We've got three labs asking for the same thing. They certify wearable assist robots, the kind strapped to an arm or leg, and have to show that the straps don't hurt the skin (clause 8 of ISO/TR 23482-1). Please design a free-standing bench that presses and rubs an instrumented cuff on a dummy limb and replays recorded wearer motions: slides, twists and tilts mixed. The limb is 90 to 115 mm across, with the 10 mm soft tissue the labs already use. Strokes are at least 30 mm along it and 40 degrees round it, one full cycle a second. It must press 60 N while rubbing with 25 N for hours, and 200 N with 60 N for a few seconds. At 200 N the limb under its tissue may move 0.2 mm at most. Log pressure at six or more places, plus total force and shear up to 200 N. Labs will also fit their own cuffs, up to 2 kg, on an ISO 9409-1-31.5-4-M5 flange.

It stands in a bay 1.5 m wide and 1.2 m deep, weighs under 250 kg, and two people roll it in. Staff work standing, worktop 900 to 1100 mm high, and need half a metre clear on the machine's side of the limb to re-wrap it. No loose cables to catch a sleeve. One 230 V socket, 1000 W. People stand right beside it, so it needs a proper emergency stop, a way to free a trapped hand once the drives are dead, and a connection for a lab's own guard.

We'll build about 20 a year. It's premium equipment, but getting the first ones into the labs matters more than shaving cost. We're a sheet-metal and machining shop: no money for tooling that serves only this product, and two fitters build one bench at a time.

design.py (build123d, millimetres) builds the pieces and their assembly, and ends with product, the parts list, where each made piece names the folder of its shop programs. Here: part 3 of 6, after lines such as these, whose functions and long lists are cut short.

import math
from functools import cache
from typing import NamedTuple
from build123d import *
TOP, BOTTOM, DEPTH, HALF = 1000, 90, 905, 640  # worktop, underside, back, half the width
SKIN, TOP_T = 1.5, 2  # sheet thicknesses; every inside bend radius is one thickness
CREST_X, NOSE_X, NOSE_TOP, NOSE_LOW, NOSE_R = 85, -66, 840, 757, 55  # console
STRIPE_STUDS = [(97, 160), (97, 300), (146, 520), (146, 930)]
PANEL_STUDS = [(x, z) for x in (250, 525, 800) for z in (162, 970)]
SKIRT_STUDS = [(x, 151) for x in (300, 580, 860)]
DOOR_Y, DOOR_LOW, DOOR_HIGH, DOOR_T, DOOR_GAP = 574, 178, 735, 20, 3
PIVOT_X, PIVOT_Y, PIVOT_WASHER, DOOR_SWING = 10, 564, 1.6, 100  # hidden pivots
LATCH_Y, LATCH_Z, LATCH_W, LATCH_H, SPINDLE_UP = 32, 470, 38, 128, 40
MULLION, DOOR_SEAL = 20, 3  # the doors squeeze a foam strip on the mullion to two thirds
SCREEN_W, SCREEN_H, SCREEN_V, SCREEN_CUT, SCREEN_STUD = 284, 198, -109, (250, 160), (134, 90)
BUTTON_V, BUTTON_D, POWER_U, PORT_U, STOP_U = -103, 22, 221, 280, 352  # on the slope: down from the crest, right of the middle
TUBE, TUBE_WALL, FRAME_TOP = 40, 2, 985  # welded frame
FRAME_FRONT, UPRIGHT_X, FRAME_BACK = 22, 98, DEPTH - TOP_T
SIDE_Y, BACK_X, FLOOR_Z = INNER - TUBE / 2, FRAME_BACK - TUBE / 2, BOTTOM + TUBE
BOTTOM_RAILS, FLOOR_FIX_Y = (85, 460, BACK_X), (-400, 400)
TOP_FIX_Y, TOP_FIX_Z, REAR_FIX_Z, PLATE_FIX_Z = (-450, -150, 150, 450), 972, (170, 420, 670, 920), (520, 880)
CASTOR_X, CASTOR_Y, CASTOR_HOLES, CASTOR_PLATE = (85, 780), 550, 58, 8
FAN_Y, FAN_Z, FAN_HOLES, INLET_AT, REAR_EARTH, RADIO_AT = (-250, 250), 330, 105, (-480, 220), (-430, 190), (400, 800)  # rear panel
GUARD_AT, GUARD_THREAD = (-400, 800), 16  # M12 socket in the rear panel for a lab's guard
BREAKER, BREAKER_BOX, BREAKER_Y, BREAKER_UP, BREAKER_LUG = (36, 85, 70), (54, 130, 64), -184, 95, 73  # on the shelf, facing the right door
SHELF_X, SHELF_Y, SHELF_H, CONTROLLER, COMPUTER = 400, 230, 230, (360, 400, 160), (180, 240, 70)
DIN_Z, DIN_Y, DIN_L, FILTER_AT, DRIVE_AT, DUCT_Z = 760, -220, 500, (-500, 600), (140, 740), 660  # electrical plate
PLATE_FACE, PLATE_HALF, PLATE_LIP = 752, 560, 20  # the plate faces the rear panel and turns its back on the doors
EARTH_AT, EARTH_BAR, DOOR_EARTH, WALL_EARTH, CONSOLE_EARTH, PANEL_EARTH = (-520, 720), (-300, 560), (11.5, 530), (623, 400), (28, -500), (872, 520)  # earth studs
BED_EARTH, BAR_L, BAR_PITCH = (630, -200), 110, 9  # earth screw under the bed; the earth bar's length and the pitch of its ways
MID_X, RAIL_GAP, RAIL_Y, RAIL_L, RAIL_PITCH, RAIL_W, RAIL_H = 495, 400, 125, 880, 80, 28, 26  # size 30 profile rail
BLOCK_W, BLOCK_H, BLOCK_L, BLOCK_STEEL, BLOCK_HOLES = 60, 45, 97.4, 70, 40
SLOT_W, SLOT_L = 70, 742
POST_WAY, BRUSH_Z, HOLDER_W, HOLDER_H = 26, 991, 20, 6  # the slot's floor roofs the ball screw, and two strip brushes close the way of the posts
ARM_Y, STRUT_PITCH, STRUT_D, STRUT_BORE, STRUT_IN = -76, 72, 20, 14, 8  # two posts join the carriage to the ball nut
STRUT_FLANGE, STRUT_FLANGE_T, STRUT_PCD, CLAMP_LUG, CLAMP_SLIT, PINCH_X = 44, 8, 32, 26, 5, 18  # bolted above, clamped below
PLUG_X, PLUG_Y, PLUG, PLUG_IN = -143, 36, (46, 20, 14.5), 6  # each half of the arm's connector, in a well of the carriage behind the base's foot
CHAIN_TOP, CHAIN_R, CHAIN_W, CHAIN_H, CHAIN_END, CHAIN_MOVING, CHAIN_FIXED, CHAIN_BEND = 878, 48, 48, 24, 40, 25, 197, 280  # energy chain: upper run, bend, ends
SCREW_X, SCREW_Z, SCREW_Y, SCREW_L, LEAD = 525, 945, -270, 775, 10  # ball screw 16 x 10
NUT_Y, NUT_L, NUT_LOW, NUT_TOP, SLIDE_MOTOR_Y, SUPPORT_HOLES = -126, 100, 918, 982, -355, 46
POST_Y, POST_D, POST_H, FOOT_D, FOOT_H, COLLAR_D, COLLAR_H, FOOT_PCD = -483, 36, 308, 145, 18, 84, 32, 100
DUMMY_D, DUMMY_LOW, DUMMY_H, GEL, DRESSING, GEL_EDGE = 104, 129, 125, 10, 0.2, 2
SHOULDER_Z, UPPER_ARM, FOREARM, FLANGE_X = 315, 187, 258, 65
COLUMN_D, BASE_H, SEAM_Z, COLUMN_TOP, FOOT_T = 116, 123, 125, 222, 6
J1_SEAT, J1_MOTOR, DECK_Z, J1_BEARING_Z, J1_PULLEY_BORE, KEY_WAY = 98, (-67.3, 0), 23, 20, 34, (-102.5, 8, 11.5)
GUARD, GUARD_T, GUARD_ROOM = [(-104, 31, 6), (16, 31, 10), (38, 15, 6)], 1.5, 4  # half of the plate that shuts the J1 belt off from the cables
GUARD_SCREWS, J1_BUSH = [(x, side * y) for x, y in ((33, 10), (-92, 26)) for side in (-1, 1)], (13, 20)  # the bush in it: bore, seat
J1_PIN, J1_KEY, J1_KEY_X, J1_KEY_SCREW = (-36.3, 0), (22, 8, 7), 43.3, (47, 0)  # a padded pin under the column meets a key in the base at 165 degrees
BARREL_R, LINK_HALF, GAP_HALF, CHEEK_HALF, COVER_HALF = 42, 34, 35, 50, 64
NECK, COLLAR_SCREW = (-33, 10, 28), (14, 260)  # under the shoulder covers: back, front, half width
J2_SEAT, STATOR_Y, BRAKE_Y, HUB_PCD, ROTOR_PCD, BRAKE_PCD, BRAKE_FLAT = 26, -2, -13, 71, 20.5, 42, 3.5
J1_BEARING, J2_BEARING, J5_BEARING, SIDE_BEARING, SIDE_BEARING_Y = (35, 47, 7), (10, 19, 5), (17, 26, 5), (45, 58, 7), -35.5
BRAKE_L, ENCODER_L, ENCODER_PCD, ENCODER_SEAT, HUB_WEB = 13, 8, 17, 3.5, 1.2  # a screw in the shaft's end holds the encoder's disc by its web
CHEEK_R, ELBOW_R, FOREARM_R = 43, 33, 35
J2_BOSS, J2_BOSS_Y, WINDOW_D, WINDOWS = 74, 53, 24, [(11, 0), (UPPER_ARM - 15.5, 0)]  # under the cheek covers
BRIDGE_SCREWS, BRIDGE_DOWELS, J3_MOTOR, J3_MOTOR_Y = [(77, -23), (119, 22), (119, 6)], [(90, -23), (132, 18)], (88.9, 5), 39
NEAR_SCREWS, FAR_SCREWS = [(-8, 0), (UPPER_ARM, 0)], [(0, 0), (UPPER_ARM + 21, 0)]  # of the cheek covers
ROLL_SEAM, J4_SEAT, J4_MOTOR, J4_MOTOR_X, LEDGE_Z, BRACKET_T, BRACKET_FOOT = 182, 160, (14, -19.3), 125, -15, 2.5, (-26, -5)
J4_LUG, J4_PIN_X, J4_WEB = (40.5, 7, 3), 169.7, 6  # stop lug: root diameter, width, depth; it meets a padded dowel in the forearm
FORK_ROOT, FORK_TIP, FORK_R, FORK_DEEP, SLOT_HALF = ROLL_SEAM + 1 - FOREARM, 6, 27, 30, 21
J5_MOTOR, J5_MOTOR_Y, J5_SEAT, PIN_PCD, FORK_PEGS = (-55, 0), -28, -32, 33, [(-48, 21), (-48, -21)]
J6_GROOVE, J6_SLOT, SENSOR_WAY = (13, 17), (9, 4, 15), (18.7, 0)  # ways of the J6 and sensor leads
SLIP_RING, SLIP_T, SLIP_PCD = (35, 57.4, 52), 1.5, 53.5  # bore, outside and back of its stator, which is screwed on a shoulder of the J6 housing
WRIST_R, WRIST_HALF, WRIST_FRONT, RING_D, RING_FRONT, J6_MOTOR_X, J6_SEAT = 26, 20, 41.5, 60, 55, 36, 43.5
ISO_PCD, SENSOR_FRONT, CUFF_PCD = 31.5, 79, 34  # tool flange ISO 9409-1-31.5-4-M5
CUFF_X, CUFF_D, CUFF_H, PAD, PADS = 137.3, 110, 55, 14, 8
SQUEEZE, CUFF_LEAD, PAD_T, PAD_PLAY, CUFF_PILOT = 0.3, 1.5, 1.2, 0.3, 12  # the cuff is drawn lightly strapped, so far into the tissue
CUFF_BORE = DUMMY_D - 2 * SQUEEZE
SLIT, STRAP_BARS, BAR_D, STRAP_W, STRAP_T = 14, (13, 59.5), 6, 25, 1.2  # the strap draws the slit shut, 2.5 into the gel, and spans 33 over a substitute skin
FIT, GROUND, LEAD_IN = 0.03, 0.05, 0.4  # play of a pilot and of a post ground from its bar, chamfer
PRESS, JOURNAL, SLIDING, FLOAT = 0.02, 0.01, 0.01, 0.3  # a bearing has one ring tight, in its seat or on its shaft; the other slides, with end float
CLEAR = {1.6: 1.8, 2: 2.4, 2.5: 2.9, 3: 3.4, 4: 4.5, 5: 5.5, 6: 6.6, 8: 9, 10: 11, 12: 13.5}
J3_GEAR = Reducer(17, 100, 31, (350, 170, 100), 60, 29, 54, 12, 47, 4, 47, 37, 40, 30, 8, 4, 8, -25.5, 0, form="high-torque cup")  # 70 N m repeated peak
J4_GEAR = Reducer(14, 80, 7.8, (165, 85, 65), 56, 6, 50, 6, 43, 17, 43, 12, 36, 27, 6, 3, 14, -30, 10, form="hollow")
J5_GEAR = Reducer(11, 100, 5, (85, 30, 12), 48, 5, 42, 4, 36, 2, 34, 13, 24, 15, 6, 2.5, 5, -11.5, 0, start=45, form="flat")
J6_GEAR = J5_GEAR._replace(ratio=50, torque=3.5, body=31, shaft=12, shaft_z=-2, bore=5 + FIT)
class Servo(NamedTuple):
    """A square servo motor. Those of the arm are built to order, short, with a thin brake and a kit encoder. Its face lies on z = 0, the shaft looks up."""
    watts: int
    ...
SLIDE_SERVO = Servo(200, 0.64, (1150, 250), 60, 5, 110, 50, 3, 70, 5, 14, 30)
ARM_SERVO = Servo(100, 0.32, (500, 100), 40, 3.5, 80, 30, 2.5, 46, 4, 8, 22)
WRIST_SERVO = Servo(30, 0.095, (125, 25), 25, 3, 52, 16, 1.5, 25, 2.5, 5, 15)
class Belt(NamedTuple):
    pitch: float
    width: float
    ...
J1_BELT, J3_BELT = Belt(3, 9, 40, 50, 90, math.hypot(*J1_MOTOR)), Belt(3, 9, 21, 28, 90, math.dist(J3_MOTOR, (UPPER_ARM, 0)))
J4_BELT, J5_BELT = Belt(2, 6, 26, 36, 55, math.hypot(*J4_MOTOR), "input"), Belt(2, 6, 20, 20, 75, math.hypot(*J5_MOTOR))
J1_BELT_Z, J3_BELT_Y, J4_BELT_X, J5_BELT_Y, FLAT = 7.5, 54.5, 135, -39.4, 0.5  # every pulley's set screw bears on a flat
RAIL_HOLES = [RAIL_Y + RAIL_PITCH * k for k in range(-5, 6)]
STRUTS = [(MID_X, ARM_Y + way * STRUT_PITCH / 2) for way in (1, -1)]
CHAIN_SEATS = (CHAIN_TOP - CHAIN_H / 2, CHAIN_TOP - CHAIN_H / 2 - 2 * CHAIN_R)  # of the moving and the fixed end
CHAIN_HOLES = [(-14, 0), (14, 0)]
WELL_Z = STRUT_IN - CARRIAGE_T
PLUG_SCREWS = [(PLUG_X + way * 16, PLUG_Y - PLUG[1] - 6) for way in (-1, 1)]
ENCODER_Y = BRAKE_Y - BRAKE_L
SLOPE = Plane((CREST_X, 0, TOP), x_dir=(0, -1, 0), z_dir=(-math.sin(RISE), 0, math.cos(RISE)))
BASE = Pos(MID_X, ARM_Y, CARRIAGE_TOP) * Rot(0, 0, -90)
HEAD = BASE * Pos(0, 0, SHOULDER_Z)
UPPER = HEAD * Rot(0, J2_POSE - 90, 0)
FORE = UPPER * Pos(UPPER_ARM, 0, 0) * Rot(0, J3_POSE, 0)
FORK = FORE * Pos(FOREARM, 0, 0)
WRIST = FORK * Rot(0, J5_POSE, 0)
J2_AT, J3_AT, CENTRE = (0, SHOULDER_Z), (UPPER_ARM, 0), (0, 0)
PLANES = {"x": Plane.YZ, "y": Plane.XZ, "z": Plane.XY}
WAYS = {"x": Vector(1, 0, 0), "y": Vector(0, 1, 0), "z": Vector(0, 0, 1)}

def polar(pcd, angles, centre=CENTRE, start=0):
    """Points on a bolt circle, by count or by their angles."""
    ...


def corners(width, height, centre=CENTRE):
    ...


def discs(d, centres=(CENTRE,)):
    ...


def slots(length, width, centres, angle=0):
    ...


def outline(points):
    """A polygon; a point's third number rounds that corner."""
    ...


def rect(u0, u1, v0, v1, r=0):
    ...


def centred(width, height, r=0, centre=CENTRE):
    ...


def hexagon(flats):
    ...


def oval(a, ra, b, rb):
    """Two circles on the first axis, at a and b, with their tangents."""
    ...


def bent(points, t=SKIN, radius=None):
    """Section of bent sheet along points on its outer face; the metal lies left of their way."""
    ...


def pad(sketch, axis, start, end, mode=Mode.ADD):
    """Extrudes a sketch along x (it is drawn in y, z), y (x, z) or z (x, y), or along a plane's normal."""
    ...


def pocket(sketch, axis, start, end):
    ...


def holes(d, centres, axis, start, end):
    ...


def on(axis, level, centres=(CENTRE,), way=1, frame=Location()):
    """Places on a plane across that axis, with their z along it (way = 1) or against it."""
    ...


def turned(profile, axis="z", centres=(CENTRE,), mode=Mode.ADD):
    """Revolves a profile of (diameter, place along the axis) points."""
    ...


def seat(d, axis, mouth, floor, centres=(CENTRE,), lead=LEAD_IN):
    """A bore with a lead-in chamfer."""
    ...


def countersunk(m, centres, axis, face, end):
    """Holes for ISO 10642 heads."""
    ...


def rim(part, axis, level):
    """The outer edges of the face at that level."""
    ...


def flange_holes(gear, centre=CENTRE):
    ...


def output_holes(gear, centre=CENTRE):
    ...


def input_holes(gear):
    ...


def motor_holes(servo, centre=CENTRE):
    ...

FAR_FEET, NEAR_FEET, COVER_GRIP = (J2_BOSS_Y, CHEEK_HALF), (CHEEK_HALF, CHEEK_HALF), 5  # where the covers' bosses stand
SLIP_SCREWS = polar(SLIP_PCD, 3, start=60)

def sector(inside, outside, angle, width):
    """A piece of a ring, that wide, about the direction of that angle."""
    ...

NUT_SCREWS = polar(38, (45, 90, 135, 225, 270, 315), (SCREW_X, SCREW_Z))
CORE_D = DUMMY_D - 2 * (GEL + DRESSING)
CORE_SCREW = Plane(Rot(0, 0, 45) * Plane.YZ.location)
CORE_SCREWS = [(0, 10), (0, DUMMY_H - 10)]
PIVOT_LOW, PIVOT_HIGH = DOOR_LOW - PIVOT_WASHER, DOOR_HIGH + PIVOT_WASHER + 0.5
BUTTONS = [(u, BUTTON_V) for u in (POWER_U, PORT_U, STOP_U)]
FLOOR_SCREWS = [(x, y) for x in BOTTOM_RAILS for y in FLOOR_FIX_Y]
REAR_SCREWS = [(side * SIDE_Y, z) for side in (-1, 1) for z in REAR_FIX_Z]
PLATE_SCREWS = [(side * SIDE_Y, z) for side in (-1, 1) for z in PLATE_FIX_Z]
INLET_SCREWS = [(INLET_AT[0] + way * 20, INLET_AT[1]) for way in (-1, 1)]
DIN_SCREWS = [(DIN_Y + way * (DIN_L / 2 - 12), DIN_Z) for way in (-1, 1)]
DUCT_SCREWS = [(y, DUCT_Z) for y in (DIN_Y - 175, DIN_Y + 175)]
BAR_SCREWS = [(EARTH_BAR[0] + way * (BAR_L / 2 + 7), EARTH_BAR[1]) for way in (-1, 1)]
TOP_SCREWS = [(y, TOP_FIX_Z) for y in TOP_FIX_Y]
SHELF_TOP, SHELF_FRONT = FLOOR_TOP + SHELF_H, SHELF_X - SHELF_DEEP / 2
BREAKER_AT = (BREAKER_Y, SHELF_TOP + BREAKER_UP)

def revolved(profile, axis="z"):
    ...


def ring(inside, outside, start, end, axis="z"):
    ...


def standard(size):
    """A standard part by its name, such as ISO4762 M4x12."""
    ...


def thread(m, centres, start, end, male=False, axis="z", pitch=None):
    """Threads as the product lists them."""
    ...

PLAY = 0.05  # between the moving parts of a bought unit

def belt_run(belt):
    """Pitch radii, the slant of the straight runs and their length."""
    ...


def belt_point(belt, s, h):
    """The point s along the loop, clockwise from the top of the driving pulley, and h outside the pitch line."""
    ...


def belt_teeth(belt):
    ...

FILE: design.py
def make_belt(belt):
    small, large, _, _ = belt_run(belt)
    p = belt.pitch
    tooth = [(-0.28 * p, -0.1 * p), (-0.14 * p, -0.47 * p), (0.14 * p, -0.47 * p), (0.28 * p, -0.1 * p)]
    with BuildPart() as loop:
        pad(oval(0, small + 0.27 * p, belt.span, large + 0.27 * p) - outline([belt_point(belt, s + u, h) for s in belt_teeth(belt) for u, h in tooth]), "z", -belt.width / 2, belt.width / 2)
    return loop.part


def make_pulley(belt, driven, bore):
    """With its grooves set to the belt's teeth and a set screw along x."""
    count, x, p = (belt.driven, belt.span, belt.pitch) if driven else (belt.driver, 0, belt.pitch)
    tip, face, cheek = count * p / (2 * math.pi) - 0.127 * p, belt.width / 2 + 0.5, 0.3 * p
    mesh = (max if driven else min)(belt_point(belt, s, 0) for s in belt_teeth(belt))
    grooves = [math.atan2(mesh[1], mesh[0] - x) + 2 * math.pi * k / count for k in range(count)]
    flank = [(-0.34 * p, tip), (-0.2 * p, tip - 0.39 * p), (0.2 * p, tip - 0.39 * p), (0.34 * p, tip)]
    with BuildPart() as pulley:
        pad(outline([(r * math.cos(a + u / tip), r * math.sin(a + u / tip)) for a in grooves for u, r in flank]), "z", -face, face)
        if driven == (belt.flanged == "input"):
            for side in (-1, 1):
                pad(discs(2 * tip + 1.2 * p), "z", side * face, side * (face + cheek))
        holes(bore, [CENTRE], "z", -belt.width, belt.width)
        holes(3, [CENTRE], "x", 0, tip + 1)
    return pulley.part


def make_j2_stator():
    front = STATOR_Y + 10
    return revolved([(44, STATOR_Y - 4.5), (56.4, STATOR_Y - 4.5), (56.4, STATOR_Y), (60, STATOR_Y), (60, front), (56.4, front), (56.4, front + 4.5), (44, front + 4.5), (44, front), (43, front), (43, STATOR_Y), (44, STATOR_Y)], "y")


def make_j2_magnet_ring():
    return ring(33, 41.8, STATOR_Y, STATOR_Y + 10, "y")


def make_brake_body():
    with BuildPart() as brake:
        turned([(14.1, 0), (48, 0), (48, BRAKE_L, 3), (14.1, BRAKE_L), (14.1, 4.05), (36.2, 4.05), (36.2, 1.95), (14.1, 1.95)])
        holes(CLEAR[2.5], polar(BRAKE_PCD, 3, start=90), "z", 0, BRAKE_L)
        holes(5, polar(BRAKE_PCD, 3, start=90), "z", BRAKE_L - 1.5, BRAKE_L)
        holes(2, polar(ENCODER_PCD, 2), "z", BRAKE_L - 5, BRAKE_L)
    return brake.part


def make_brake_disc():
    with BuildPart() as disc:
        turned([(0, 0.5), (14, 0.5), (14, 2), (36, 2), (36, 4), (14, 4), (14, 10), (0, 10)])
        pocket(discs(8) & rect(-5, BRAKE_FLAT + FIT, -5, 5), "z", 0, 10)
    return disc.part


def make_encoder_case():
    with BuildPart() as case:
        turned([(9.1, 0), (22, 0), (22, ENCODER_L), (5, ENCODER_L), (5, 7.3), (12.2, 7.3), (12.2, 3.95), (9.1, 3.95)])
        holes(CLEAR[2], polar(ENCODER_PCD, 2), "z", 0, ENCODER_L)
    return case.part


def make_encoder_disc():
    web = ENCODER_SEAT + HUB_WEB
    return revolved([(6, 0.5), (9, 0.5), (9, 4), (12, 4), (12, 7.2), (5, 7.2), (5, web), (CLEAR[2.5], web), (CLEAR[2.5], ENCODER_SEAT), (6, ENCODER_SEAT)])


def make_slip_ring_stator():  # with the socket for its lead on its back
    bore, outside, back = SLIP_RING
    with BuildPart() as stator:
        pad(discs(outside) - discs(bore), "z", back, back + SLIP_T)
        pad(centred(4, 6, 0.5, (SENSOR_WAY[0] + 1, 0)), "z", back - 2.5, back)
        holes(CLEAR[1.6], SLIP_SCREWS, "z", back, back + SLIP_T)
    return stator.part


def make_slip_ring_rotor():  # its four contact springs are drawn as they lie on the tracks
    (bore, _, seat_x), back = SLIP_RING, RING_FRONT + 0.5
    with BuildPart() as rotor:
        pad(discs(J6_GEAR.od) - discs(bore), "z", back - SLIP_T, back)
        for track in range(4):
            pad(Rot(0, 0, 90 * track) * centred(0.8, 4, 0, (bore / 2 + 1.2 + 1.4 * track, 0)), "z", seat_x + SLIP_T + PLAY, back - SLIP_T)
    return rotor.part

def slim_plug(d, length):
    """A round in-line plug and socket along x, in a self-adhesive clip."""
    with BuildPart() as plug:
        pad(centred(length / 2, d + 1, 0.5), "z", 0, d / 2 + 1)
        pad(discs(d, [(0, d / 2 + 1)]), "x", -length / 2, length / 2)
    return plug.part


def make_j1_cable_bush():  # the cables turn over its round mouth, clear of the turning tube
    bore, tight = J1_BUSH[0], J1_BUSH[1] + 0.05
    return revolved([(bore, 1.5), (bore, -3, 2.9), (tight - 0.6, -3), (tight, -2.2), (tight, 0), (tight + 3, 0), (tight + 3, 1.5)])


def make_stop_pin():  # ISO 8734, 8 m6
    return revolved([(0, 0), (7.2, 0), (8 + JOURNAL, 0.4), (8 + JOURNAL, 19), (7.4, 20), (0, 20)])


def make_pull_dowel():  # ISO 8735, 5 m6
    return revolved([(3, 0), (5 + JOURNAL, 0), (5 + JOURNAL, 11.5), (4.2, 12), (0, 12), (0, 5), (3, 5)])


def make_tie_mount():  # the tie round the cables isn't drawn
    with BuildPart() as mount:
        pad(centred(13, 13, 1), "z", 0, 2.5)
        pocket(rect(-1.7, 1.7, 0.6, 1.8), "y", -7, 7)
    return mount.part


def make_grommet():  # edging strip that lines a cable window; its lips aren't drawn
    return revolved([(WINDOW_D - 2, -5, 0.8), (WINDOW_D, -5), (WINDOW_D, 0), (WINDOW_D - 2, 0, 0.8)])


def make_stop_key():  # DIN 6885 C
    length, width, height = J1_KEY
    with BuildPart() as key:
        pad(slots(length, width, [(J1_KEY_X, 0)]), "z", BASE_H - height, BASE_H)
        holes(CLEAR[3], [J1_KEY_SCREW], "z", BASE_H - height, BASE_H)
        holes(6, [J1_KEY_SCREW], "z", BASE_H - 2.4, BASE_H)
    return key.part


def make_face_seal():  # drawn free; the column squeezes it to 2
    return ring(COLUMN_D - 12, COLUMN_D - 3, BASE_H, BASE_H + 3)


# ================================================================ bought: sensors and tissue
SENSOR_BACK, SENSOR_SEAT, SENSOR_PLATE = FLANGE_X - 6, FLANGE_X + 3, SENSOR_FRONT - 7


def make_sensor_body():  # fits ISO 9409-1-31.5-4-M5
    with BuildPart() as body:
        turned([(0, FLANGE_X), (40 + FIT, FLANGE_X), (40 + FIT, SENSOR_BACK + 0.3), (58, SENSOR_BACK + 0.3), (58, SENSOR_PLATE - 1), (56, SENSOR_PLATE), (0, SENSOR_PLATE)])
        holes(CLEAR[5], polar(ISO_PCD, 4), "z", FLANGE_X, SENSOR_SEAT)
        holes(9, polar(ISO_PCD, 4), "z", SENSOR_SEAT, SENSOR_PLATE)
        holes(5.05, polar(ISO_PCD, [45]), "z", FLANGE_X, FLANGE_X + 4.5)
    return body.part


def make_sensor_plate():
    with BuildPart() as plate:
        pad(discs(44), "z", SENSOR_PLATE, SENSOR_FRONT)
        holes(9, polar(ISO_PCD, 4), "z", SENSOR_PLATE, SENSOR_FRONT)
        holes(4, polar(CUFF_PCD, 4, start=45), "z", SENSOR_PLATE, SENSOR_FRONT)
        seat(CUFF_PILOT, "z", SENSOR_FRONT, SENSOR_FRONT - 4)
    return plate.part


def make_pressure_pad():  # flush with the cuff's bore
    with BuildPart() as cell:
        pad(sector(CUFF_BORE, CUFF_BORE + 2 * PAD_T, 0, PAD), "z", -PAD / 2, PAD / 2)
    return cell.part


def make_cuff_strap():  # wound twice round the bars and closed on itself; one turn is drawn
    (x, y), half = STRAP_BARS, STRAP_W / 2
    with BuildPart() as strap:
        pad(slots(2 * x + BAR_D + 2 * STRAP_T, BAR_D + 2 * STRAP_T, [(0, y)]) - slots(2 * x + BAR_D, BAR_D, [(0, y)]), "z", -half, half)
    return strap.part


def tissue(profile):
    with BuildPart() as layer:
        turned(profile)
        holes(6, CORE_SCREWS, CORE_SCREW, 0, DUMMY_D)  # for the key that sets the dummy's height
    return layer.part


def make_gel():  # its edges are trimmed to lead the cuff on
    d = CORE_D + 2 * GEL
    return tissue([(CORE_D, 0), (d - 2 * GEL_EDGE, 0), (d, GEL_EDGE), (d, DUMMY_H - GEL_EDGE), (d - 2 * GEL_EDGE, DUMMY_H), (CORE_D, DUMMY_H)])


def make_dressing():
    d = CORE_D + 2 * GEL
    return tissue([(d, GEL_EDGE), (DUMMY_D, GEL_EDGE), (DUMMY_D, DUMMY_H - GEL_EDGE), (d, DUMMY_H - GEL_EDGE)])


def block(length, width, height, r=0):
    with BuildPart() as body:
        pad(centred(length, width, r), "z", 0, height)
    return body.part


# ================================================================ bought: slide
CAP_SCREWS = [(-22, 20), (22, 20)]


def rail_section(play=0):
    half, waist = RAIL_W / 2 + play, 10.25 + play
    side = [(half, -play), (half, 7 + play), (waist, 11), (waist, 16), (half, 20 - play), (half, 23), (half - 3, RAIL_H + play)]
    return outline(side + [(-x, z) for x, z in side[::-1]])


def make_rail():
    screws = [(0, y - RAIL_Y) for y in RAIL_HOLES]
    with BuildPart() as rail:
        pad(rail_section(), "y", -RAIL_L / 2, RAIL_L / 2)
        holes(9, screws, "z", 0, RAIL_H)
        holes(14, screws, "z", RAIL_H - 12, RAIL_H)
    return rail.part


def make_rail_block():
    with BuildPart() as body:
        pad(rect(-BLOCK_W / 2, BLOCK_W / 2, 6, BLOCK_H, 1) - rail_section(PLAY), "y", -BLOCK_STEEL / 2, BLOCK_STEEL / 2)
        holes(8, corners(BLOCK_HOLES, BLOCK_HOLES), "z", BLOCK_H - 10, BLOCK_H)
        for side in (-1, 1):
            holes(3, CAP_SCREWS, "y", side * BLOCK_STEEL / 2, side * (BLOCK_STEEL / 2 - 8))
    return body.part


def make_block_end_cap():
    with BuildPart() as cap:
        pad(rect(0.5 - BLOCK_W / 2, BLOCK_W / 2 - 0.5, 6, BLOCK_H - 2, 2) - rail_section(0.2), "y", BLOCK_STEEL / 2, BLOCK_L / 2)
        pad(discs(3, CAP_SCREWS), "y", BLOCK_STEEL / 2 - 6, BLOCK_STEEL / 2)
    return cap.part


def make_hole_cap():  # its crush ribs stand 0.2 proud
    return revolved([(0, 0), (14.05, 0), (14.05, -4.5), (13, -5), (0, -5)])


def make_ball_screw():
    return revolved([(0, -51), (10, -51), (10, -36), (12, -36), (12, 0), (16, 0), (16, SCREW_L), (10, SCREW_L), (10, SCREW_L + 15), (0, SCREW_L + 15)], "y")


def make_ball_nut():
    with BuildPart() as nut:
        pad(discs(48) & centred(40, 50), "y", -10, 0)
        pad(discs(28), "y", 0, 47)
        holes(16 + 2 * PLAY, [CENTRE], "y", -10, 47)
        holes(CLEAR[5], [(x - SCREW_X, z - SCREW_Z) for x, z in NUT_SCREWS], "y", -10, 0)
    return nut.part


SUPPORT_BOLTS, SUPPORT_H, SUPPORT_GRIP = [(-SUPPORT_HOLES / 2, 0), (SUPPORT_HOLES / 2, 0)], FRAME_TOP - SCREW_Z, 43


def support_rings(width, play=0):
    return [(17 + 2 * play, -width / 2), (17 + 2 * play, -4 - play), (24 + 2 * play, -4 - play), (24 + 2 * play, 4 + play), (17 + 2 * play, 4 + play), (17 + 2 * play, width / 2)]


def make_screw_support(width):
    with BuildPart() as support:
        pad(rect(-30, 30, -20, SUPPORT_H, 1), "y", -width / 2, width / 2)
        turned([(0, -width / 2), *support_rings(width, PLAY), (0, width / 2)], "y", mode=Mode.SUBTRACT)
        holes(CLEAR[6], SUPPORT_BOLTS, "z", -20, SUPPORT_H)
        holes(11, SUPPORT_BOLTS, "z", -20, SUPPORT_H - SUPPORT_GRIP)
    return support.part


def make_support_bearing(width, bore):  # inner rings and spacers
    return revolved([(bore, -width / 2), *support_rings(width), (bore, width / 2)], "y")


def make_lock_nut():
    with BuildPart() as nut:
        pad(centred(19, 19, 3) - discs(12), "z", 0.2, 10)
        pad(discs(16.6) - discs(12), "z", 0, 0.2)
    return nut.part


def make_coupling():
    folds = [p for z in (11, 15, 19) for p in ((24, z - 0.5), (24, z + 0.5), (29, z + 0.5), (29, z + 2.5), (24, z + 2.5))]
    return revolved([(SLIDE_SERVO.shaft, 0), (30, 0), (30, 10.5), *folds, (24, 22), (30, 22), (30, 32), (10, 32), (10, 18), (SLIDE_SERVO.shaft, 18)])


def make_limit_switch():
    with BuildPart() as switch:
        pad(rect(-8, 34, -15, 15, 2), "z", 0, 18)
        pocket(slots(CLEAR[4] + 4, CLEAR[4], [(0, -8), (0, 8)], 90), "z", 0, 18)
    return switch.part


def make_trunk_socket():  # its cables leave by its side, toward the base
    width, length, height = PLUG
    with BuildPart() as socket:
        pad(rect(PLUG_X - width / 2, PLUG_X + width / 2, PLUG_Y - length, PLUG_Y, 1), "z", WELL_Z, WELL_Z + height)
        pad(centred(10, 14, 2, PLUG_SCREWS[0]) + centred(10, 14, 2, PLUG_SCREWS[1]), "z", WELL_Z, WELL_Z + 2)
        pocket(rect(PLUG_X - width / 2 + 1, PLUG_X + width / 2 - 1, PLUG_Y - PLUG_IN, PLUG_Y), "z", WELL_Z + 1, WELL_Z + height - 1)
        holes(CLEAR[4], PLUG_SCREWS, "z", WELL_Z, WELL_Z + 2)
    return socket.part


def make_arm_connector():  # the plug on the arm's own cables
    width, length, height = PLUG
    with BuildPart() as plug:
        pad(rect(PLUG_X - width / 2, PLUG_X + width / 2, PLUG_Y, PLUG_Y + length, 1), "z", WELL_Z, WELL_Z + height)
        pad(rect(PLUG_X - width / 2 + 1, PLUG_X + width / 2 - 1, PLUG_Y - PLUG_IN, PLUG_Y), "z", WELL_Z + 1, WELL_Z + height - 1)
        pocket(centred(24, 10, 3, (PLUG_X, PLUG_Y + length / 2)), "z", WELL_Z + height - 2.5, WELL_Z + height)  # a finger presses the latch here and draws the plug
    return plug.part


def make_chain_end():  # with a comb that the cables are tied to
    with BuildPart() as end:
        pad(rect(-CHAIN_W / 2, CHAIN_W / 2, 0, CHAIN_H) - rect(5 - CHAIN_W / 2, CHAIN_W / 2 - 5, 2, CHAIN_H), "y", -CHAIN_END / 2, CHAIN_END / 2)
        pocket(slots(20, 3, [(x, -CHAIN_END / 2) for x in range(-15, 16, 6)], 90), "z", 0, 2)
        holes(CLEAR[4], CHAIN_HOLES, "z", 0, 2)
    return end.part


BRUSH_ENDS, BRUSH_MOUTH, BRUSH_T = (RAIL_Y - SLOT_L / 2 + 6, RAIL_Y + SLOT_L / 2 - 6), SLOT_W / 2 - HOLDER_W - 1, 1.5


def make_brush_holder():
    with BuildPart() as holder:
        pad(rect(BRUSH_MOUTH, BRUSH_MOUTH + HOLDER_W, -HOLDER_H / 2, HOLDER_H / 2, 0.5) - rect(0, BRUSH_MOUTH + 5, -BRUSH_T / 2, BRUSH_T / 2), "y", *BRUSH_ENDS)
    return holder.part


def make_bristles():  # bonded in the holder's groove; drawn as a sheet, parted where the posts stand
    with BuildPart() as bristles:
        pad(rect(0.5, BRUSH_MOUTH + 5, *BRUSH_ENDS) - discs(STRUT_D, [(0, y) for _, y in STRUTS]), "z", -BRUSH_T / 2, BRUSH_T / 2)
    return bristles.part


# ================================================================ bought: cabinet fittings
CASTOR_H, WHEEL_D, WHEEL_AT, FOOT_AT = BOTTOM - CASTOR_PLATE, 50, (-26, 25), (24, 0)
MULLION_X = DOOR_T + 2 * DOOR_SEAL / 3
LATCH_BACK, TONGUE_X = 16, MULLION_X + MULLION + PLAY


def make_castor_body():
    with BuildPart() as body:
        pad(centred(73, 73, 7), "z", CASTOR_H - 4, CASTOR_H)
        pad(discs(58), "z", CASTOR_H - 14, CASTOR_H - 4)
        pad(outline([(-40, 16, 6), (-8, 16), (0, 26), (46, 26, 3), (46, 52, 8), (28, CASTOR_H - 14), (-28, CASTOR_H - 14), (-40, 48, 8)]), "y", -21, 21)
        holes(WHEEL_D + 4, [WHEEL_AT], "y", -13, 13)
        pad(discs(8, [WHEEL_AT]), "y", -23, 23)
        holes(12, [FOOT_AT], "z", 26, 60)
        holes(CLEAR[6], corners(CASTOR_HOLES, CASTOR_HOLES), "z", CASTOR_H - 4, CASTOR_H)
    return body.part


def make_castor_wheel():
    with BuildPart() as wheel:
        turned([(8.1, -12.5), (WHEEL_D, -12.5, 3), (WHEEL_D, 12.5, 3), (8.1, 12.5)], "y", [WHEEL_AT])
    return wheel.part


def make_castor_foot():
    with BuildPart() as foot:
        turned([(0, 13), (44, 13), (44, 22, 3), (12, 25), (12, 56), (0, 56)], "z", [FOOT_AT])
    return foot.part


def make_tube_plug():  # its ribs grip a bore of 35 to 38
    inside = TUBE - 2 * TUBE_WALL
    with BuildPart() as plug:
        pad(centred(inside + 0.06, inside + 0.06, TUBE_WALL), "z", -14, 0)
        pocket(centred(inside - 4, inside - 4, 1), "z", -14, -2)
    return plug.part


def make_latch_housing():
    """Its z looks into the cabinet, its y up."""
    with BuildPart() as housing:
        pad(centred(LATCH_W, LATCH_H, 7), "z", -3, 0)
        fillet(rim(housing, "z", -3), 1.5)
        pad(centred(LATCH_W - 12, LATCH_H - 12, 2), "z", 0, LATCH_BACK)
        pad(discs(18, [(0, SPINDLE_UP)]), "z", LATCH_BACK, TONGUE_X - PLAY)
        pocket(outline([(-12, -55, 3), (12, -55, 3), (12, SPINDLE_UP + 14, 11.5), (-12, SPINDLE_UP + 14, 11.5)]) - discs(18, [(0, SPINDLE_UP)]), "z", -3, 1)  # the handle's recess
        pad(centred(20, 24, 2, (0, -41)), "z", -3.5, 1)  # release button
        holes(12 + 2 * PLAY, [(0, SPINDLE_UP)], "z", -3, TONGUE_X)
        holes(4, [(0, -10)], "z", LATCH_BACK - 8, LATCH_BACK)
    return housing.part


def make_latch_handle():  # drawn over its recess, as the button lets it out to be turned
    with BuildPart() as handle:
        pad(outline([(-10, -64, 2), (10, -64, 2), (10, 12, 9.5), (-10, 12, 9.5)]), "z", -6, -3 - PLAY)
        fillet(rim(handle, "z", -6), 1.5)
        pad(discs(12), "z", -3 - PLAY, TONGUE_X)
        pad(centred(8, 8), "z", TONGUE_X, TONGUE_X + 3)
        holes(5, [CENTRE], "z", TONGUE_X - 8, TONGUE_X + 3)
    return handle.part


def make_latch_tongue():
    with BuildPart() as tongue:
        pad(rect(-9, LATCH_Y - 2, -9, 9, 4) - centred(8.1, 8.1), "z", 0, 3)
    return tongue.part


def make_latch_bracket():
    half = LATCH_W / 2 - 2
    with BuildPart() as bracket:
        pad(bent([(half, SKIN), (half, LATCH_BACK + SKIN), (-half, LATCH_BACK + SKIN), (-half, SKIN)]), "y", -25, 25)
        holes(CLEAR[4], [CENTRE], "z", LATCH_BACK, LATCH_BACK + SKIN)
    return bracket.part


def make_screen_case():
    studs = corners(2 * SCREEN_STUD[0], 2 * SCREEN_STUD[1])
    with BuildPart() as case:
        pad(centred(SCREEN_W, SCREEN_H, 4), "z", 0, 8)
        fillet(rim(case, "z", 8), 1)
        pocket(centred(SCREEN_W - 12, SCREEN_H - 12, 1), "z", 7, 8)
        pad(centred(SCREEN_CUT[0] - 2, SCREEN_CUT[1] - 2, 4), "z", -26, 0)
        pad(discs(4, studs), "z", -11, 0)
    return case.part


def make_screen_glass():
    return block(SCREEN_W - 12, SCREEN_H - 12, 1, 1)


def panel_body(collar, height, depth, socket=None):
    """A device for a 22 mm hole: a collar on the panel, a threaded body and terminals behind."""
    with BuildPart() as body:
        turned([(0, -depth), (18, -depth), (18, -16), (BUTTON_D, -16), (BUTTON_D, 0), (collar, 0), (collar, height - 1), (collar - 2, height), (0, height)])
        if socket:
            pocket(socket, "z", height - 9, height)
    return body.part


def make_power_button():
    with BuildPart() as button:
        add(panel_body(25, 3, 34))
        turned([(0, 3), (18, 3), (18, 7, 2), (0, 7)])
    return button.part


def make_release_button():  # it lies sunk in its collar, so that a knee doesn't press it
    with BuildPart() as button:
        add(panel_body(28, 6, 34))
        holes(20, [CENTRE], "z", 3.5, 6)
    return button.part


def make_stop_head():
    return revolved([(0, 8), (18, 8), (18, 13), (29, 15), (29, 29, 6), (0, 29)])


# ================================================================ bought: electrics
DIN_DEVICES = {"Battery": (-430, 60, 100, 115), "Power supply": (-370, 40, 125, 113), "Safety relay": (-310, 22.5, 99, 114),  # y, width, height, depth
               "First contactor": (-250, 45, 77, 86), "Second contactor": (-190, 45, 77, 86), "Terminal strip": (-100, 110, 50, 60), "Drive supply": (-10, 60, 125, 130)}
FILTER, SLIDE_DRIVE, DUCT_L = (50, 80, 40), (55, 150, 130), 450


def flanged_case(size, screws, centre):
    """A closed unit on a base plate that reaches out to its screws."""
    (length, width, height), screws = size, [(u - centre[0], v - centre[1]) for u, v in screws]
    reach = [2 * max(abs(p[k]) for p in screws) + 16 for k in (0, 1)]
    with BuildPart() as case:
        pad(centred(max(length, reach[0]), max(width, reach[1]), 3), "z", 0, 2)
        pad(centred(length, width, 3), "z", 2, height)
        pocket(slots(0.6 * length, 0.03 * width, [(0, k * 0.08 * width) for k in range(-3, 4)]), "z", height - 1, height)
        holes(5, screws, "z", 0, 2)
    return case.part


def top_hat():  # 35 x 7.5, EN 60715
    side = [(12.5, 1), (12.5, 7.5), (17.5, 7.5), (17.5, 6.5), (13.5, 6.5), (13.5, 0)]
    return outline(side + [(-v, z) for v, z in side[::-1]])


def make_din_rail():
    with BuildPart() as rail:
        pad(top_hat(), "x", -DIN_L / 2, DIN_L / 2)
        holes(5, [(y - DIN_Y, 0) for y, _ in DIN_SCREWS], "z", 0, 1)
    return rail.part


def rail_device(width, height, depth):
    half = height / 2
    side = [(17.5, 7.5), (17.5, 6.5), (17, 6.5), (18, 3), (19, 3), (19, 22), (21, 22), (21, 3), (half, 3), (half, 0.7 * depth), (0.55 * half, 0.7 * depth), (0.55 * half, depth)]
    with BuildPart() as device:
        pad(outline(side + [(-v, z) for v, z in side[::-1]]), "x", -width / 2, width / 2)
    return device.part


def din_device(name):
    return rail_device(*DIN_DEVICES[name][1:])


BOX_WALL, BOX_GLANDS, GLAND_L = 2, [(way * 48, 30) for way in (-1, 1)], 16


def make_breaker():
    width, _, depth = BREAKER
    with BuildPart() as breaker:
        add(rail_device(*BREAKER))
        pad(centred(width - 6, 7, 1, (0, 6)), "z", depth, depth + 8)  # toggle
        pad(centred(8, 6, 1, (10, -14)), "z", depth, depth + 2)  # test button
    return breaker.part


def make_breaker_box():  # base, rail, lid and glands are drawn as one
    (width, height, depth), wall = BREAKER_BOX, BOX_WALL
    with BuildPart() as box:
        pad(centred(width, height, 4), "z", 0, depth)
        pad(centred(20, 2 * BREAKER_LUG + 16, 4), "z", 0, wall)
        pad(discs(15, BOX_GLANDS), "x", -width / 2 - GLAND_L, -width / 2)
        pocket(centred(width - 2 * wall, height - 2 * wall, 2), "z", wall, depth - wall)
        pocket(centred(BREAKER[0] + 0.5, 0.55 * BREAKER[1] + 0.5), "z", depth - wall, depth)
        pad(Pos(0, wall) * top_hat(), "x", 4 - width / 2, width / 2 - 4)
        holes(7, BOX_GLANDS, "x", -width / 2 - GLAND_L, wall - width / 2)
        holes(5, [(0, way * BREAKER_LUG) for way in (-1, 1)], "z", 0, wall)
    return box.part


def make_guard_socket():  # M12, A-coded, IEC 61076-2-101
    return revolved([(0, -15), (GUARD_THREAD, -15), (GUARD_THREAD, 0), (20, 0), (20, 4), (12, 4), (12, -5), (0, -5)])


def make_guard_nut():
    with BuildPart() as nut:
        pad(hexagon(19) - discs(GUARD_THREAD), "z", 0, 3)
    return nut.part


def make_guard_cap():  # keeps dust out until a guard is connected; it bridges nothing
    return revolved([(0, -4), (12, -4), (12, 4), (15, 4), (15, 10, 1), (0, 10)])


def make_wire_duct():
    fingers = slots(60, 6, [(x, 40) for x in range(-210, 211, 30)], 90)
    with BuildPart() as duct:
        pad(rect(-20, 20, 0, 40) - rect(-18, 18, 2, 40), "x", -DUCT_L / 2, DUCT_L / 2)
        pocket(fingers, "y", -20, 20)
        holes(5, [(way * (DUCT_SCREWS[1][0] - DUCT_SCREWS[0][0]) / 2, 0) for way in (-1, 1)], "z", 0, 2)
    return duct.part


def make_earth_tag():
    with BuildPart() as tag:
        pad(oval(0, 4.5, 14, 2.5) - discs(4.3), "z", 0, 1)
    return tag.part


def make_earth_bar():
    with BuildPart() as bar:
        pad(centred(BAR_L + 30, 12, 1), "z", 0, 2)
        pad(centred(BAR_L, 10), "z", 2, 12)
        holes(5, [(y - EARTH_BAR[0], 0) for y, _ in BAR_SCREWS], "z", 0, 2)
    return bar.part


def make_fan_frame():
    with BuildPart() as frame:
        pad(centred(120, 120, 6) - discs(115.6), "z", 0, 25)
        pad(discs(42) + centred(117, 5) + centred(5, 117), "z", 0, 3.4)
        holes(4.3, corners(FAN_HOLES, FAN_HOLES), "z", 0, 25)
    return frame.part


def make_fan_rotor():
    with BuildPart() as rotor:
        pad(discs(42), "z", 3.4 + PLAY, 24)
        with PolarLocations(0, 7):
            with Locations(Location((37, 0, 14), (35, 0, 0))):
                Box(36, 26, 1.5)
    return rotor.part


def make_mains_inlet():  # IEC 60320 C14
    with BuildPart() as inlet:
        pad(centred(31, 51.5, 3) + slots(50, 12, [CENTRE]), "z", 0, 3)
        pad(centred(27, 47, 2.5), "z", -24, 0)
        pocket(outline([(-12, -21.5), (12, -21.5), (12, -10), (7.5, -5.5), (-7.5, -5.5), (-12, -10)]), "z", -14, 3)
        pad(centred(18, 11, 1, (0, 14)), "z", 3, 6)
        pocket(centred(24, 8) - centred(23, 7), "z", 1.5, 3)  # fuse drawer
        countersunk(3, [(y - INLET_AT[0], 0) for y, _ in INLET_SCREWS], "z", 3, 0)
    return inlet.part


def make_inlet_boot():  # over the inlet's terminals; it is stretched by 5% to go on
    with BuildPart() as boot:
        pad(centred(30, 50, 4), "z", -46, -4)
        pocket(centred(25.6, 44.6, 2), "z", -44.5, -4)
        holes(16, [CENTRE], "z", -46, -44.5)
    return boot.part


# ================================================================ placing the copies
PLACES, BODIES, FASTENERS = {}, {"frame": []}, {}
HERE, BRIGHT = [Location()], "zinc steel"
X, Y, Z = WAYS["x"], WAYS["y"], WAYS["z"]


def copies(*names):
    """All copies of those pieces; a single copy or a group stands for itself."""
    return [c for name in names for c in ([name] if name in PLACES or name[0] == "@" else [c for c in PLACES if c.rpartition("-")[0] == name])]


def fit(name, body, part, places=HERE):
    """Copies of a piece, all on one body or each on its own."""
    places = places if isinstance(places, list) else [places]
    for k, place in enumerate(places):
        copy = f"{name}-{len(copies(name)) + 1}"
        PLACES[copy] = place
        BODIES.setdefault(body if isinstance(body, str) else body[k], []).append(copy)
    return [place * part for place in places]


def fix(name, body, size, places, finish=None):
    FASTENERS[name] = {"bought": size, **({"finish": finish} if finish else {})}
    return fit(name, body, standard(size), places)


def facing(origin, x_dir, z_dir):
    return Plane(origin, x_dir, z_dir).location


def aimed(axis, level, start, end, way, frame):
    """On a motor's axis, with x toward the pulley that it drives."""
    a, b = (PLANES[axis].from_local_coords((*p, 0)) for p in (start, end))
    return frame * facing(a + WAYS[axis] * level, b - a, WAYS[axis] * way)


class Stage(NamedTuple):
    """A motor and its belt."""
    belt: Belt
    servo: Servo
    bore: float  # of the driven pulley
    case: Location
    rotor: Location
    driver: Location
    driven: Location


def stage(belt, servo, bore, axis, face, level, motor, driven, way, frame):
    driver = aimed(axis, level, motor, driven, way, frame)
    return Stage(belt, servo, bore, on(axis, face, [motor], way, frame)[0], aimed(axis, face, motor, driven, way, frame), driver, driver * Pos(belt.span, 0, 0))


def set_screws(s):
    return on("x", s.servo.shaft / 2 - FLAT + 3, frame=s.driver) + on("x", s.bore / 2 - FLAT + 3, frame=s.driven)


def motor_screws(servo, case, grip):
    return on("z", grip, motor_holes(servo), frame=case)


def flange_screws(gear, housing):
    return on("z", gear.flange, flange_holes(gear), frame=housing)


def output_screws(gear, output, grip):
    return on("z", gear.out_z + grip, output_holes(gear), frame=output)


def on_sides(level, centres, inward=True):
    """The same places on the right and the left side of the cabinet."""
    way = 1 if inward else -1
    return on("y", -level, centres, way) + on("y", level, centres, -way)


J1_STAGE = stage(J1_BELT, ARM_SERVO, J1_PULLEY_BORE, "z", DECK_Z, J1_BELT_Z, J1_MOTOR, CENTRE, -1, BASE)
J3_STAGE = stage(J3_BELT, ARM_SERVO, J3_GEAR.shaft, "y", J3_MOTOR_Y, J3_BELT_Y, J3_MOTOR, J3_AT, 1, UPPER)
J4_STAGE = stage(J4_BELT, WRIST_SERVO, J4_GEAR.shaft, "x", J4_MOTOR_X, J4_BELT_X, J4_MOTOR, CENTRE, 1, FORE)
J5_STAGE = stage(J5_BELT, WRIST_SERVO, J5_GEAR.shaft, "y", J5_MOTOR_Y, J5_BELT_Y, J5_MOTOR, CENTRE, -1, FORK)
J1_UNIT, J4_UNIT, J6_UNIT = on("z", J1_SEAT, frame=BASE)[0], on("x", J4_SEAT, frame=FORE)[0], on("x", J6_SEAT, frame=WRIST)[0]
J4_STOP = FORE * Pos(J4_PIN_X, 0, -FOREARM_R)
J3_IN, J4_IN, J5_IN = aimed("y", GAP_HALF, J3_AT, J3_MOTOR, -1, UPPER), aimed("x", J4_SEAT, CENTRE, J4_MOTOR, 1, FORE), aimed("y", J5_SEAT, CENTRE, J5_MOTOR, 1, FORK)
J2_UNIT, J2_OUT = (on("y", J2_SEAT, frame=frame)[0] for frame in (HEAD, UPPER))
J3_UNIT, J3_OUT = on("y", GAP_HALF, [J3_AT], -1, UPPER)[0], on("y", GAP_HALF, way=-1, frame=FORE)[0]
J5_UNIT, J5_OUT = (on("y", J5_SEAT, frame=frame)[0] for frame in (FORK, WRIST))
J6_MOTOR, TOOL = on("x", J6_MOTOR_X, frame=WRIST)[0], on("x", 0, frame=WRIST)[0]
BRAKE, ENCODER = (on("y", y, way=-1, frame=HEAD)[0] for y in (BRAKE_Y, ENCODER_Y))
SIDE_BEARINGS = on("y", SIDE_BEARING_Y, [CENTRE, J3_AT], -1, UPPER)
SLIDE_MOTOR = on("y", SLIDE_MOTOR_Y, [(SCREW_X, SCREW_Z)])[0]
FIXED_END, FREE_END = (Pos(SCREW_X, y, SCREW_Z) for y in (SCREW_Y - 13, SCREW_Y + SCREW_L + 10))
POST, DUMMY = Pos(MID_X, POST_Y, TOP), Pos(MID_X, POST_Y, TOP + DUMMY_LOW)
CASTORS = [Pos(x, side * CASTOR_Y, 0) * Rot(0, 0, 180) for x in CASTOR_X for side in (-1, 1)]
SCREEN = SLOPE.location * Pos(0, SCREEN_V, 0)
POWER, PORT, STOP = on("z", 0, BUTTONS, frame=SLOPE.location)
PIVOTS = [Pos(PIVOT_X, side * PIVOT_Y, z) * Rot(turn, 0, 0) for side in (-1, 1) for z, turn in ((PIVOT_LOW, 0), (PIVOT_HIGH, 180))]
LATCHES = on("x", 0, [(-LATCH_Y, LATCH_Z), (LATCH_Y, LATCH_Z)])
SPINDLES = [place * Pos(0, SPINDLE_UP, 0) for place in LATCHES]
DOORS, HANDLES = ["right door", "left door"], ["right latch", "left latch"]
FANS = on("x", FRAME_BACK, [(y, FAN_Z) for y in FAN_Y], -1)
LININGS = [Pos(0, SKIN - HALF, 0), Pos(0, HALF - 2 * SKIN, 0)]
STUDS = STRIPE_STUDS + PANEL_STUDS + SKIRT_STUDS
STAYS = [Pos(PIVOT_X, side * PIVOT_Y, DOOR_LOW + SKIN) * Rot(0, 0, side * DOOR_SWING) for side in (-1, 1)]
STAY_BODIES = [door for door in DOORS for _ in range(2)]
POST_FLANGES = on("z", TOP + BLOCK_H - STRUT_FLANGE_T, STRUTS)
COVER_SCREWS = [on("y", way * (foot + COVER_GRIP), [p], way, UPPER)[0] for way, screws, feet in ((1, FAR_SCREWS, FAR_FEET), (-1, NEAR_SCREWS, NEAR_FEET)) for p, foot in zip(screws, feet)]

BRUSHES = [Pos(MID_X, 0, BRUSH_Z + HOLDER_H / 2) * Rot(0, turn, 0) for turn in (0, 180)]
CHAIN_BODIES = ["carriage", "carriage", "frame", "frame"]
CHAIN_ENDS = [Pos(MID_X, y, z) for y, z in zip((CHAIN_MOVING, CHAIN_FIXED), CHAIN_SEATS)]
INLET = on("x", FRAME_BACK + SKIN, [INLET_AT])[0]
# The cables are tied down on each side of J1, J2 and J3: piece, body, place.
TIE_MOUNTS = [("J1 belt guard", "carriage", on("z", -GUARD_T, [(-40, 21)], -1, BASE)[0]), ("Base", "carriage", on("z", 0, [(-96, 44)], -1, BASE)[0]),
              ("Shoulder", "turret", on("y", 4 - NECK[2], [(-11.5, 240)], frame=BASE)[0]),
              *[("Cable cheek", "upper arm", place) for place in on("y", -GAP_HALF - 6, [(54, -17), (138, -17)], -1, UPPER)], ("Forearm", "forearm", on("y", -27.5, [(70, 0)], frame=FORE)[0])]
LARGE_PLUG, SMALL_PLUG, WRIST_PLUG_X, WRIST_PLUG_Z = (9, 30), (4.5, 14), -33, {"J6": -8.5, "sensor": -2.5}  # diameter and length: they pass the cable tubes
SHOULDER_PLUG = on("y", NECK[2] - 4, [(-11.5, 236)], -1, BASE)[0] * Rot(0, 0, 90)
WRIST_PLUGS = on("y", SLOT_HALF + 5, [(WRIST_PLUG_X, z) for z in WRIST_PLUG_Z.values()], frame=FORK)
BOX, GUARD_SOCKET = on("x", SHELF_FRONT, [BREAKER_AT], -1)[0], on("x", FRAME_BACK + SKIN, [GUARD_AT])[0]
BED_TAG = facing((*BED_EARTH, FRAME_TOP), -Y, -Z)  # on a bare spot


def on_plate(*centres, lift=0):
    return on("x", PLATE_FACE + lift, centres)


def on_rail(name):
    return on_plate((DIN_DEVICES[name][0], DIN_Z))


# Each earthed sheet: its body, its thickness, and the place on its inside, with x along the lead.
EARTHED = {
    "Electrical plate": ("frame", TOP_T, on_plate(EARTH_AT)[0]),
    "Rear panel": ("frame", SKIN, on("x", FRAME_BACK, [REAR_EARTH], -1)[0]),
    "Console floor": ("frame", SKIN, facing((*CONSOLE_EARTH, NOSE_LOW + SKIN), Y, Z)),
    **{f"{name} door": (body, SKIN, facing((DOOR_EARTH[0], side * DOOR_EARTH[1], DOOR_LOW + SKIN), Y * -side, Z)) for name, side, body in zip(("Right", "Left"), (-1, 1), DOORS)},
    **{f"{name} wall": ("frame", SKIN, facing((DEPTH - SKIN, side * WALL_EARTH[0], WALL_EARTH[1]), Z, -X)) for name, side in (("Right", -1), ("Left", 1))},
    **{f"Vent panel-{k}": ("frame", SKIN, facing((PANEL_EARTH[0], side * (HALF - 2 * SKIN), PANEL_EARTH[1]), -X, Y * -side)) for k, side in ((1, -1), (2, 1))},
}
EARTH_BODIES = [body for body, _, _ in EARTHED.values()]
RIVET_NUTS = on("z", FLOOR_Z, FLOOR_SCREWS) + on("x", FRAME_BACK - TUBE, PLATE_SCREWS, -1) + on("x", FRAME_BACK, REAR_SCREWS + TOP_SCREWS)
RIVETED = ([f"Bottom cross tube-{k + 1}" for k in range(len(BOTTOM_RAILS)) for _ in FLOOR_FIX_Y] + [f"Rear upright-{k}" for row in (PLATE_FIX_Z, REAR_FIX_Z) for k in (1, 2) for _ in row]
           + ["Rear top tube-1"] * len(TOP_SCREWS))


def on_studs(lift):
    return [place * Pos(0, 0, lift) for _, _, place in EARTHED.values()]


# ================================================================ the product's lists
def made(name, material, finish, folder=None, **more):
    return {name: {"folder": folder or name.lower().replace(" ", "_"), "material": material, "finish": finish, **more}}


def bought(description, material, pieces, **more):
    """The pieces of one bought unit: name, finish, grams and, where it has them, threads."""
    return {name: {"bought": description, "material": material, "finish": finish, "grams": grams, **({"threads": sum(threads, [])} if threads else {}), **more} for name, finish, grams, *threads in pieces}


def reducer(joint, gear):
    housing, output, wave = gear.grams
    return bought(f"strain wave reducer, {gear.form} unit with crossed roller bearing, size {gear.size}, ratio {gear.ratio}, {gear.torque} N m", "steel", [
        (f"{joint} circular spline", "steel", housing),
        (f"{joint} flexspline", "steel", output, thread(gear.out_m, output_holes(gear), gear.out_z, gear.out_z - 3 * gear.out_m + 0.3)),
        (f"{joint} wave generator", "steel", wave, *([thread(3, input_holes(gear), gear.shaft_z, gear.shaft_z + 7.5)] if gear.in_pcd else []))])


def motor(joint, servo):
    end = [thread(servo.end_m, [CENTRE], servo.shaft_l, servo.shaft_l - 3 * servo.end_m)] if servo.end_m else []
    name = f"AC servo motor {servo.frame} mm, {servo.watts} W, {servo.torque} N m, 6000 rpm, with 24 V brake {servo.torque} N m and two-wire absolute multi-turn encoder"
    return bought(name + ", tapped shaft end" * len(end), "aluminium", [
        (f"{joint} motor case", "black paint", servo.grams[0], thread(servo.m, motor_holes(servo), 0, -2.6 * servo.m)), (f"{joint} motor rotor", "steel", servo.grams[1], *end)])


def belt_drive(joint, s):
    belt, form, pieces = s.belt, {2: "GT2", 3: "HTD 3M"}[s.belt.pitch], motor(joint, s.servo)
    for end, count, bore in (("motor", belt.driver, s.servo.shaft), ("input", belt.driven, s.bore)):
        name, kind, pitch_d = f"{joint} {end} pulley", "flanged" if end == belt.flanged else "plain", count * belt.pitch / math.pi
        tap = thread(3, [CENTRE], bore / 2, (pitch_d - belt.pitch) / 2, axis="x")
        pieces |= bought(f"hubless {kind} pulley {form}, {count} teeth, for a {belt.width} mm belt, bore {bore}", "aluminium", [(name, "aluminium", round((pitch_d ** 2 - bore ** 2) * belt.width / 360), tap)])
    return pieces | bought(f"timing belt {form}, {belt.width} wide, endless, {belt.teeth * belt.pitch} long", "rubber", [(f"{joint} belt", "black rubber", round(belt.teeth * belt.pitch * belt.width / 460))], flexible=True)


def bearing(name, number, sizes, grams):
    return bought("thin section ball bearing {}, {} x {} x {}".format(number, *sizes), "steel", [(f"{name} inner ring", "steel", round(0.35 * grams)), (f"{name} outer ring", "steel", round(0.65 * grams))])


def join(how, first, second, pairs=None):
    """Copy to copy, one to all, or the pairs of copy numbers that are given."""
    a, b = copies(first), copies(second)
    pairs = pairs or [(min(k, len(a) - 1) + 1, min(k, len(b) - 1) + 1) for k in range(max(len(a), len(b)))]
    return [[a[i - 1], b[k - 1], how] for i, k in pairs]


def at(frame, *point):
    return [round(v, 3) for v in (frame * Pos(*(point or (0, 0, 0)))).position]


def along(frame, way=Z):
    return [round(v, 6) for v in (frame * Pos(way)).position - frame.position]


def hinge(name, carrier, moves, frame, way=Z, **more):
    return {"name": name, "type": "hinge", "on": carrier, "moves": moves, "at": at(frame), "axis": along(frame, way), **more}


def geared(joint, gear, shaft):
    return {"follows": shaft, "drive": joint, "ratio": -gear.ratio, "between": [f"{joint} wave generator-1", f"{joint} flexspline-1"], "unit": True}


def belted(joint):
    return {"follows": f"{joint} rotor", "drive": f"{joint} input", "between": [f"{joint} motor pulley-1", f"{joint} input pulley-1"], "belt": f"{joint} belt-1"}


def drive(joint, rated, peak, speed, by=None):
    return {"joint": joint, "by": by or [f"{joint} motor case-1", f"{joint} motor rotor-1"], "rated": rated, "peak": peak, "speed": speed, "brake": True}


def put(*names, way=Z, travel=60, then=(), like=None):
    """One step; way is given in the first piece's own frame, further moves in the product's."""
    names = copies(*names)
    first = along(PLACES[copies(like or names[0])[0]], way)
    return [{"put": names, "path": [[travel * v for v in first], *then]} if then else {"put": names, "from": first, "travel": travel}]


def each(*names, way=Z, travel=40, then=()):
    """Pieces that don't touch each other: a step for each direction that they come from."""
    ways = {}
    for copy in copies(*names):
        ways.setdefault(tuple(round(v, 3) for v in along(PLACES[copy], way)), []).append(copy)
    return [step for alike in ways.values() for step in put(*alike, way=way, travel=travel, then=then)]


def from_inside(name, travel, routes):
    """Screws of the side sheets, right then left, each with its way through the cabinet."""
    return [step for copy, route in zip(copies(name), 2 * routes) for step in put(copy, travel=travel, then=route)]


def wind(*names):  # gel, dressing and strap are wound on; a belt is looped over its flanged pulley and slid on to the plain one, the O-ring stretched into its groove
    return [{"put": [copy], "in_place": "wound"} for copy in copies(*names)]


def earthed(sheet, **way_out):
    """Stud, toothed washer, ring terminal and nut."""
    k = list(EARTHED).index(sheet) + 1
    return put(f"Earth stud-{k}", way=-Z, travel=15) + [step for name in ("Toothed washer", "Earth tag", "Earth nut") for step in put(f"{name}-{k}", travel=15, **way_out)]


def group(name, *steps):
    return [{"group": name, "steps": sum(steps, [])}]


def gearbox(joint):
    return f"{joint} circular spline", f"{joint} flexspline", f"{joint} wave generator"


def servo(joint):
    return f"{joint} motor case", f"{joint} motor rotor"


def rings(name, number=1):
    return f"{name} outer ring-{number}", f"{name} inner ring-{number}"


def pulleys(joint):
    return [step for k, end in enumerate(("motor", "input")) for step in group(f"{joint} {end} pulley", put(f"{joint} {end} pulley"), put(f"{joint} set screw, thread lock-{k + 1}"))]


def slide_on(joint, end, way=Z):
    return put(f"@{joint} {end} pulley", way=way, like=f"{joint} {end} pulley")


# ================================================================ cables
# One loom a motor, of seven loose ETFE cores (three phases, the brake's pair, the encoder's pair) in a served screen and a PTFE wrap that add 0.5.
# Cores of 0.14, 0.5 and 0.75 mm2 measure 0.9, 1.3 and 1.5; the sensor's four of 0.08 mm2 measure 0.7. From the controller to the chain's moving end a jacket adds 0.8.
ARM_CABLES, JACKET = {"J1": 4, "J2": 4.4, "J3": 4, "J4": 3.2, "J5": 3.2, "J6": 3.2, "sensor": 2.2}, 0.8
# How the cables lie side by side: across their way, and square to that.
ROUND, JACKETED = (dict(zip(("J2", "J4", "J1", "J5", "J3", "J6", "sensor"), [*polar(pcd, 6), CENTRE])) for pcd in (7.7, 9.3))
ROW = {"J4": (-3.7, 0), "J3": (0, 0), "J5": (3.7, 0), "J6": (7, 0), "sensor": (-6.5, 0)}
STACK = {"J4": (-3.7, 0.5), "J3": (0, 1), "J5": (3.7, 0.5), "J6": (2, -2.7), "sensor": (-2, -2)}
FOUR = {"J4": (-1.8, 1.8), "J5": (1.8, 1.8), "J6": (1.8, -1.8), "sensor": (-1.5, -1.5)}
TRIO = {"J5": (1.65, 0.55), "J6": (-1.65, 0.55), "sensor": (0, -1.7)}
ABREAST = {"J5": (2.8, 0), "J6": (-2.8, 0), "sensor": (0, 0)}
CABINET, IN_POST = Location(), -STRUT_PITCH / 2


def run(body, frame, lay, *points, across=None):
    """Stations of the bundle; without a direction across, it keeps the twist that it has."""
    return [(body, Vector(at(frame, *p)), lay, across and Vector(along(frame, across))) for p in points]


def arc(axis, level, radius, angles, centre=CENTRE):
    return [tuple(PLANES[axis].from_local_coords((*p, 0)) + WAYS[axis] * level) for p in polar(2 * radius, angles, centre)]


def elbow(foot, heading, level, way):
    """A quarter turn from an upright bore to a level run with that heading; the bore lies under (way = -1) or over the run."""
    reach = [ELBOW_BEND * (1 - math.cos(math.radians(a))) for a in range(0, 91, 30)]
    return [(*polar(2 * out, [heading], foot)[0], level + way * rest) for out, rest in zip(reach, reach[::-1])]


CHAIN_LOW, PLUG_SIDE, PLUG_Z = CHAIN_TOP - 2 * CHAIN_R, PLUG_X + PLUG[0] / 2, WELL_Z + PLUG[2] / 2
ELBOW_BEND, FROM_POST, FROM_TUBE = 14, 160, 152  # the cables' radius and headings in the carriage's well
CHAIN = (run("frame", CABINET, JACKETED, (MID_X, CHAIN_FIXED + CHAIN_END / 2, CHAIN_LOW), *arc("x", MID_X, CHAIN_R, range(-90, 91, 30), (CHAIN_BEND, CHAIN_TOP - CHAIN_R)))
         + run("carriage", CABINET, JACKETED, (MID_X, CHAIN_MOVING + CHAIN_END / 2, CHAIN_TOP)))
TO_CARRIAGE = [
    *run("frame", CABINET, JACKETED, (SHELF_X + CONTROLLER[0] / 2, 110, 220), (620, 110, 220), (680, 100, 300), (650, 60, 520), (530, 60, 720), (MID_X, 120, CHAIN_LOW - 4), (MID_X, 160, CHAIN_LOW), (MID_X, CHAIN_FIXED, CHAIN_LOW)), *CHAIN,
    *run("carriage", CABINET, JACKETED, (MID_X, CHAIN_MOVING - CHAIN_END / 2, CHAIN_TOP))]
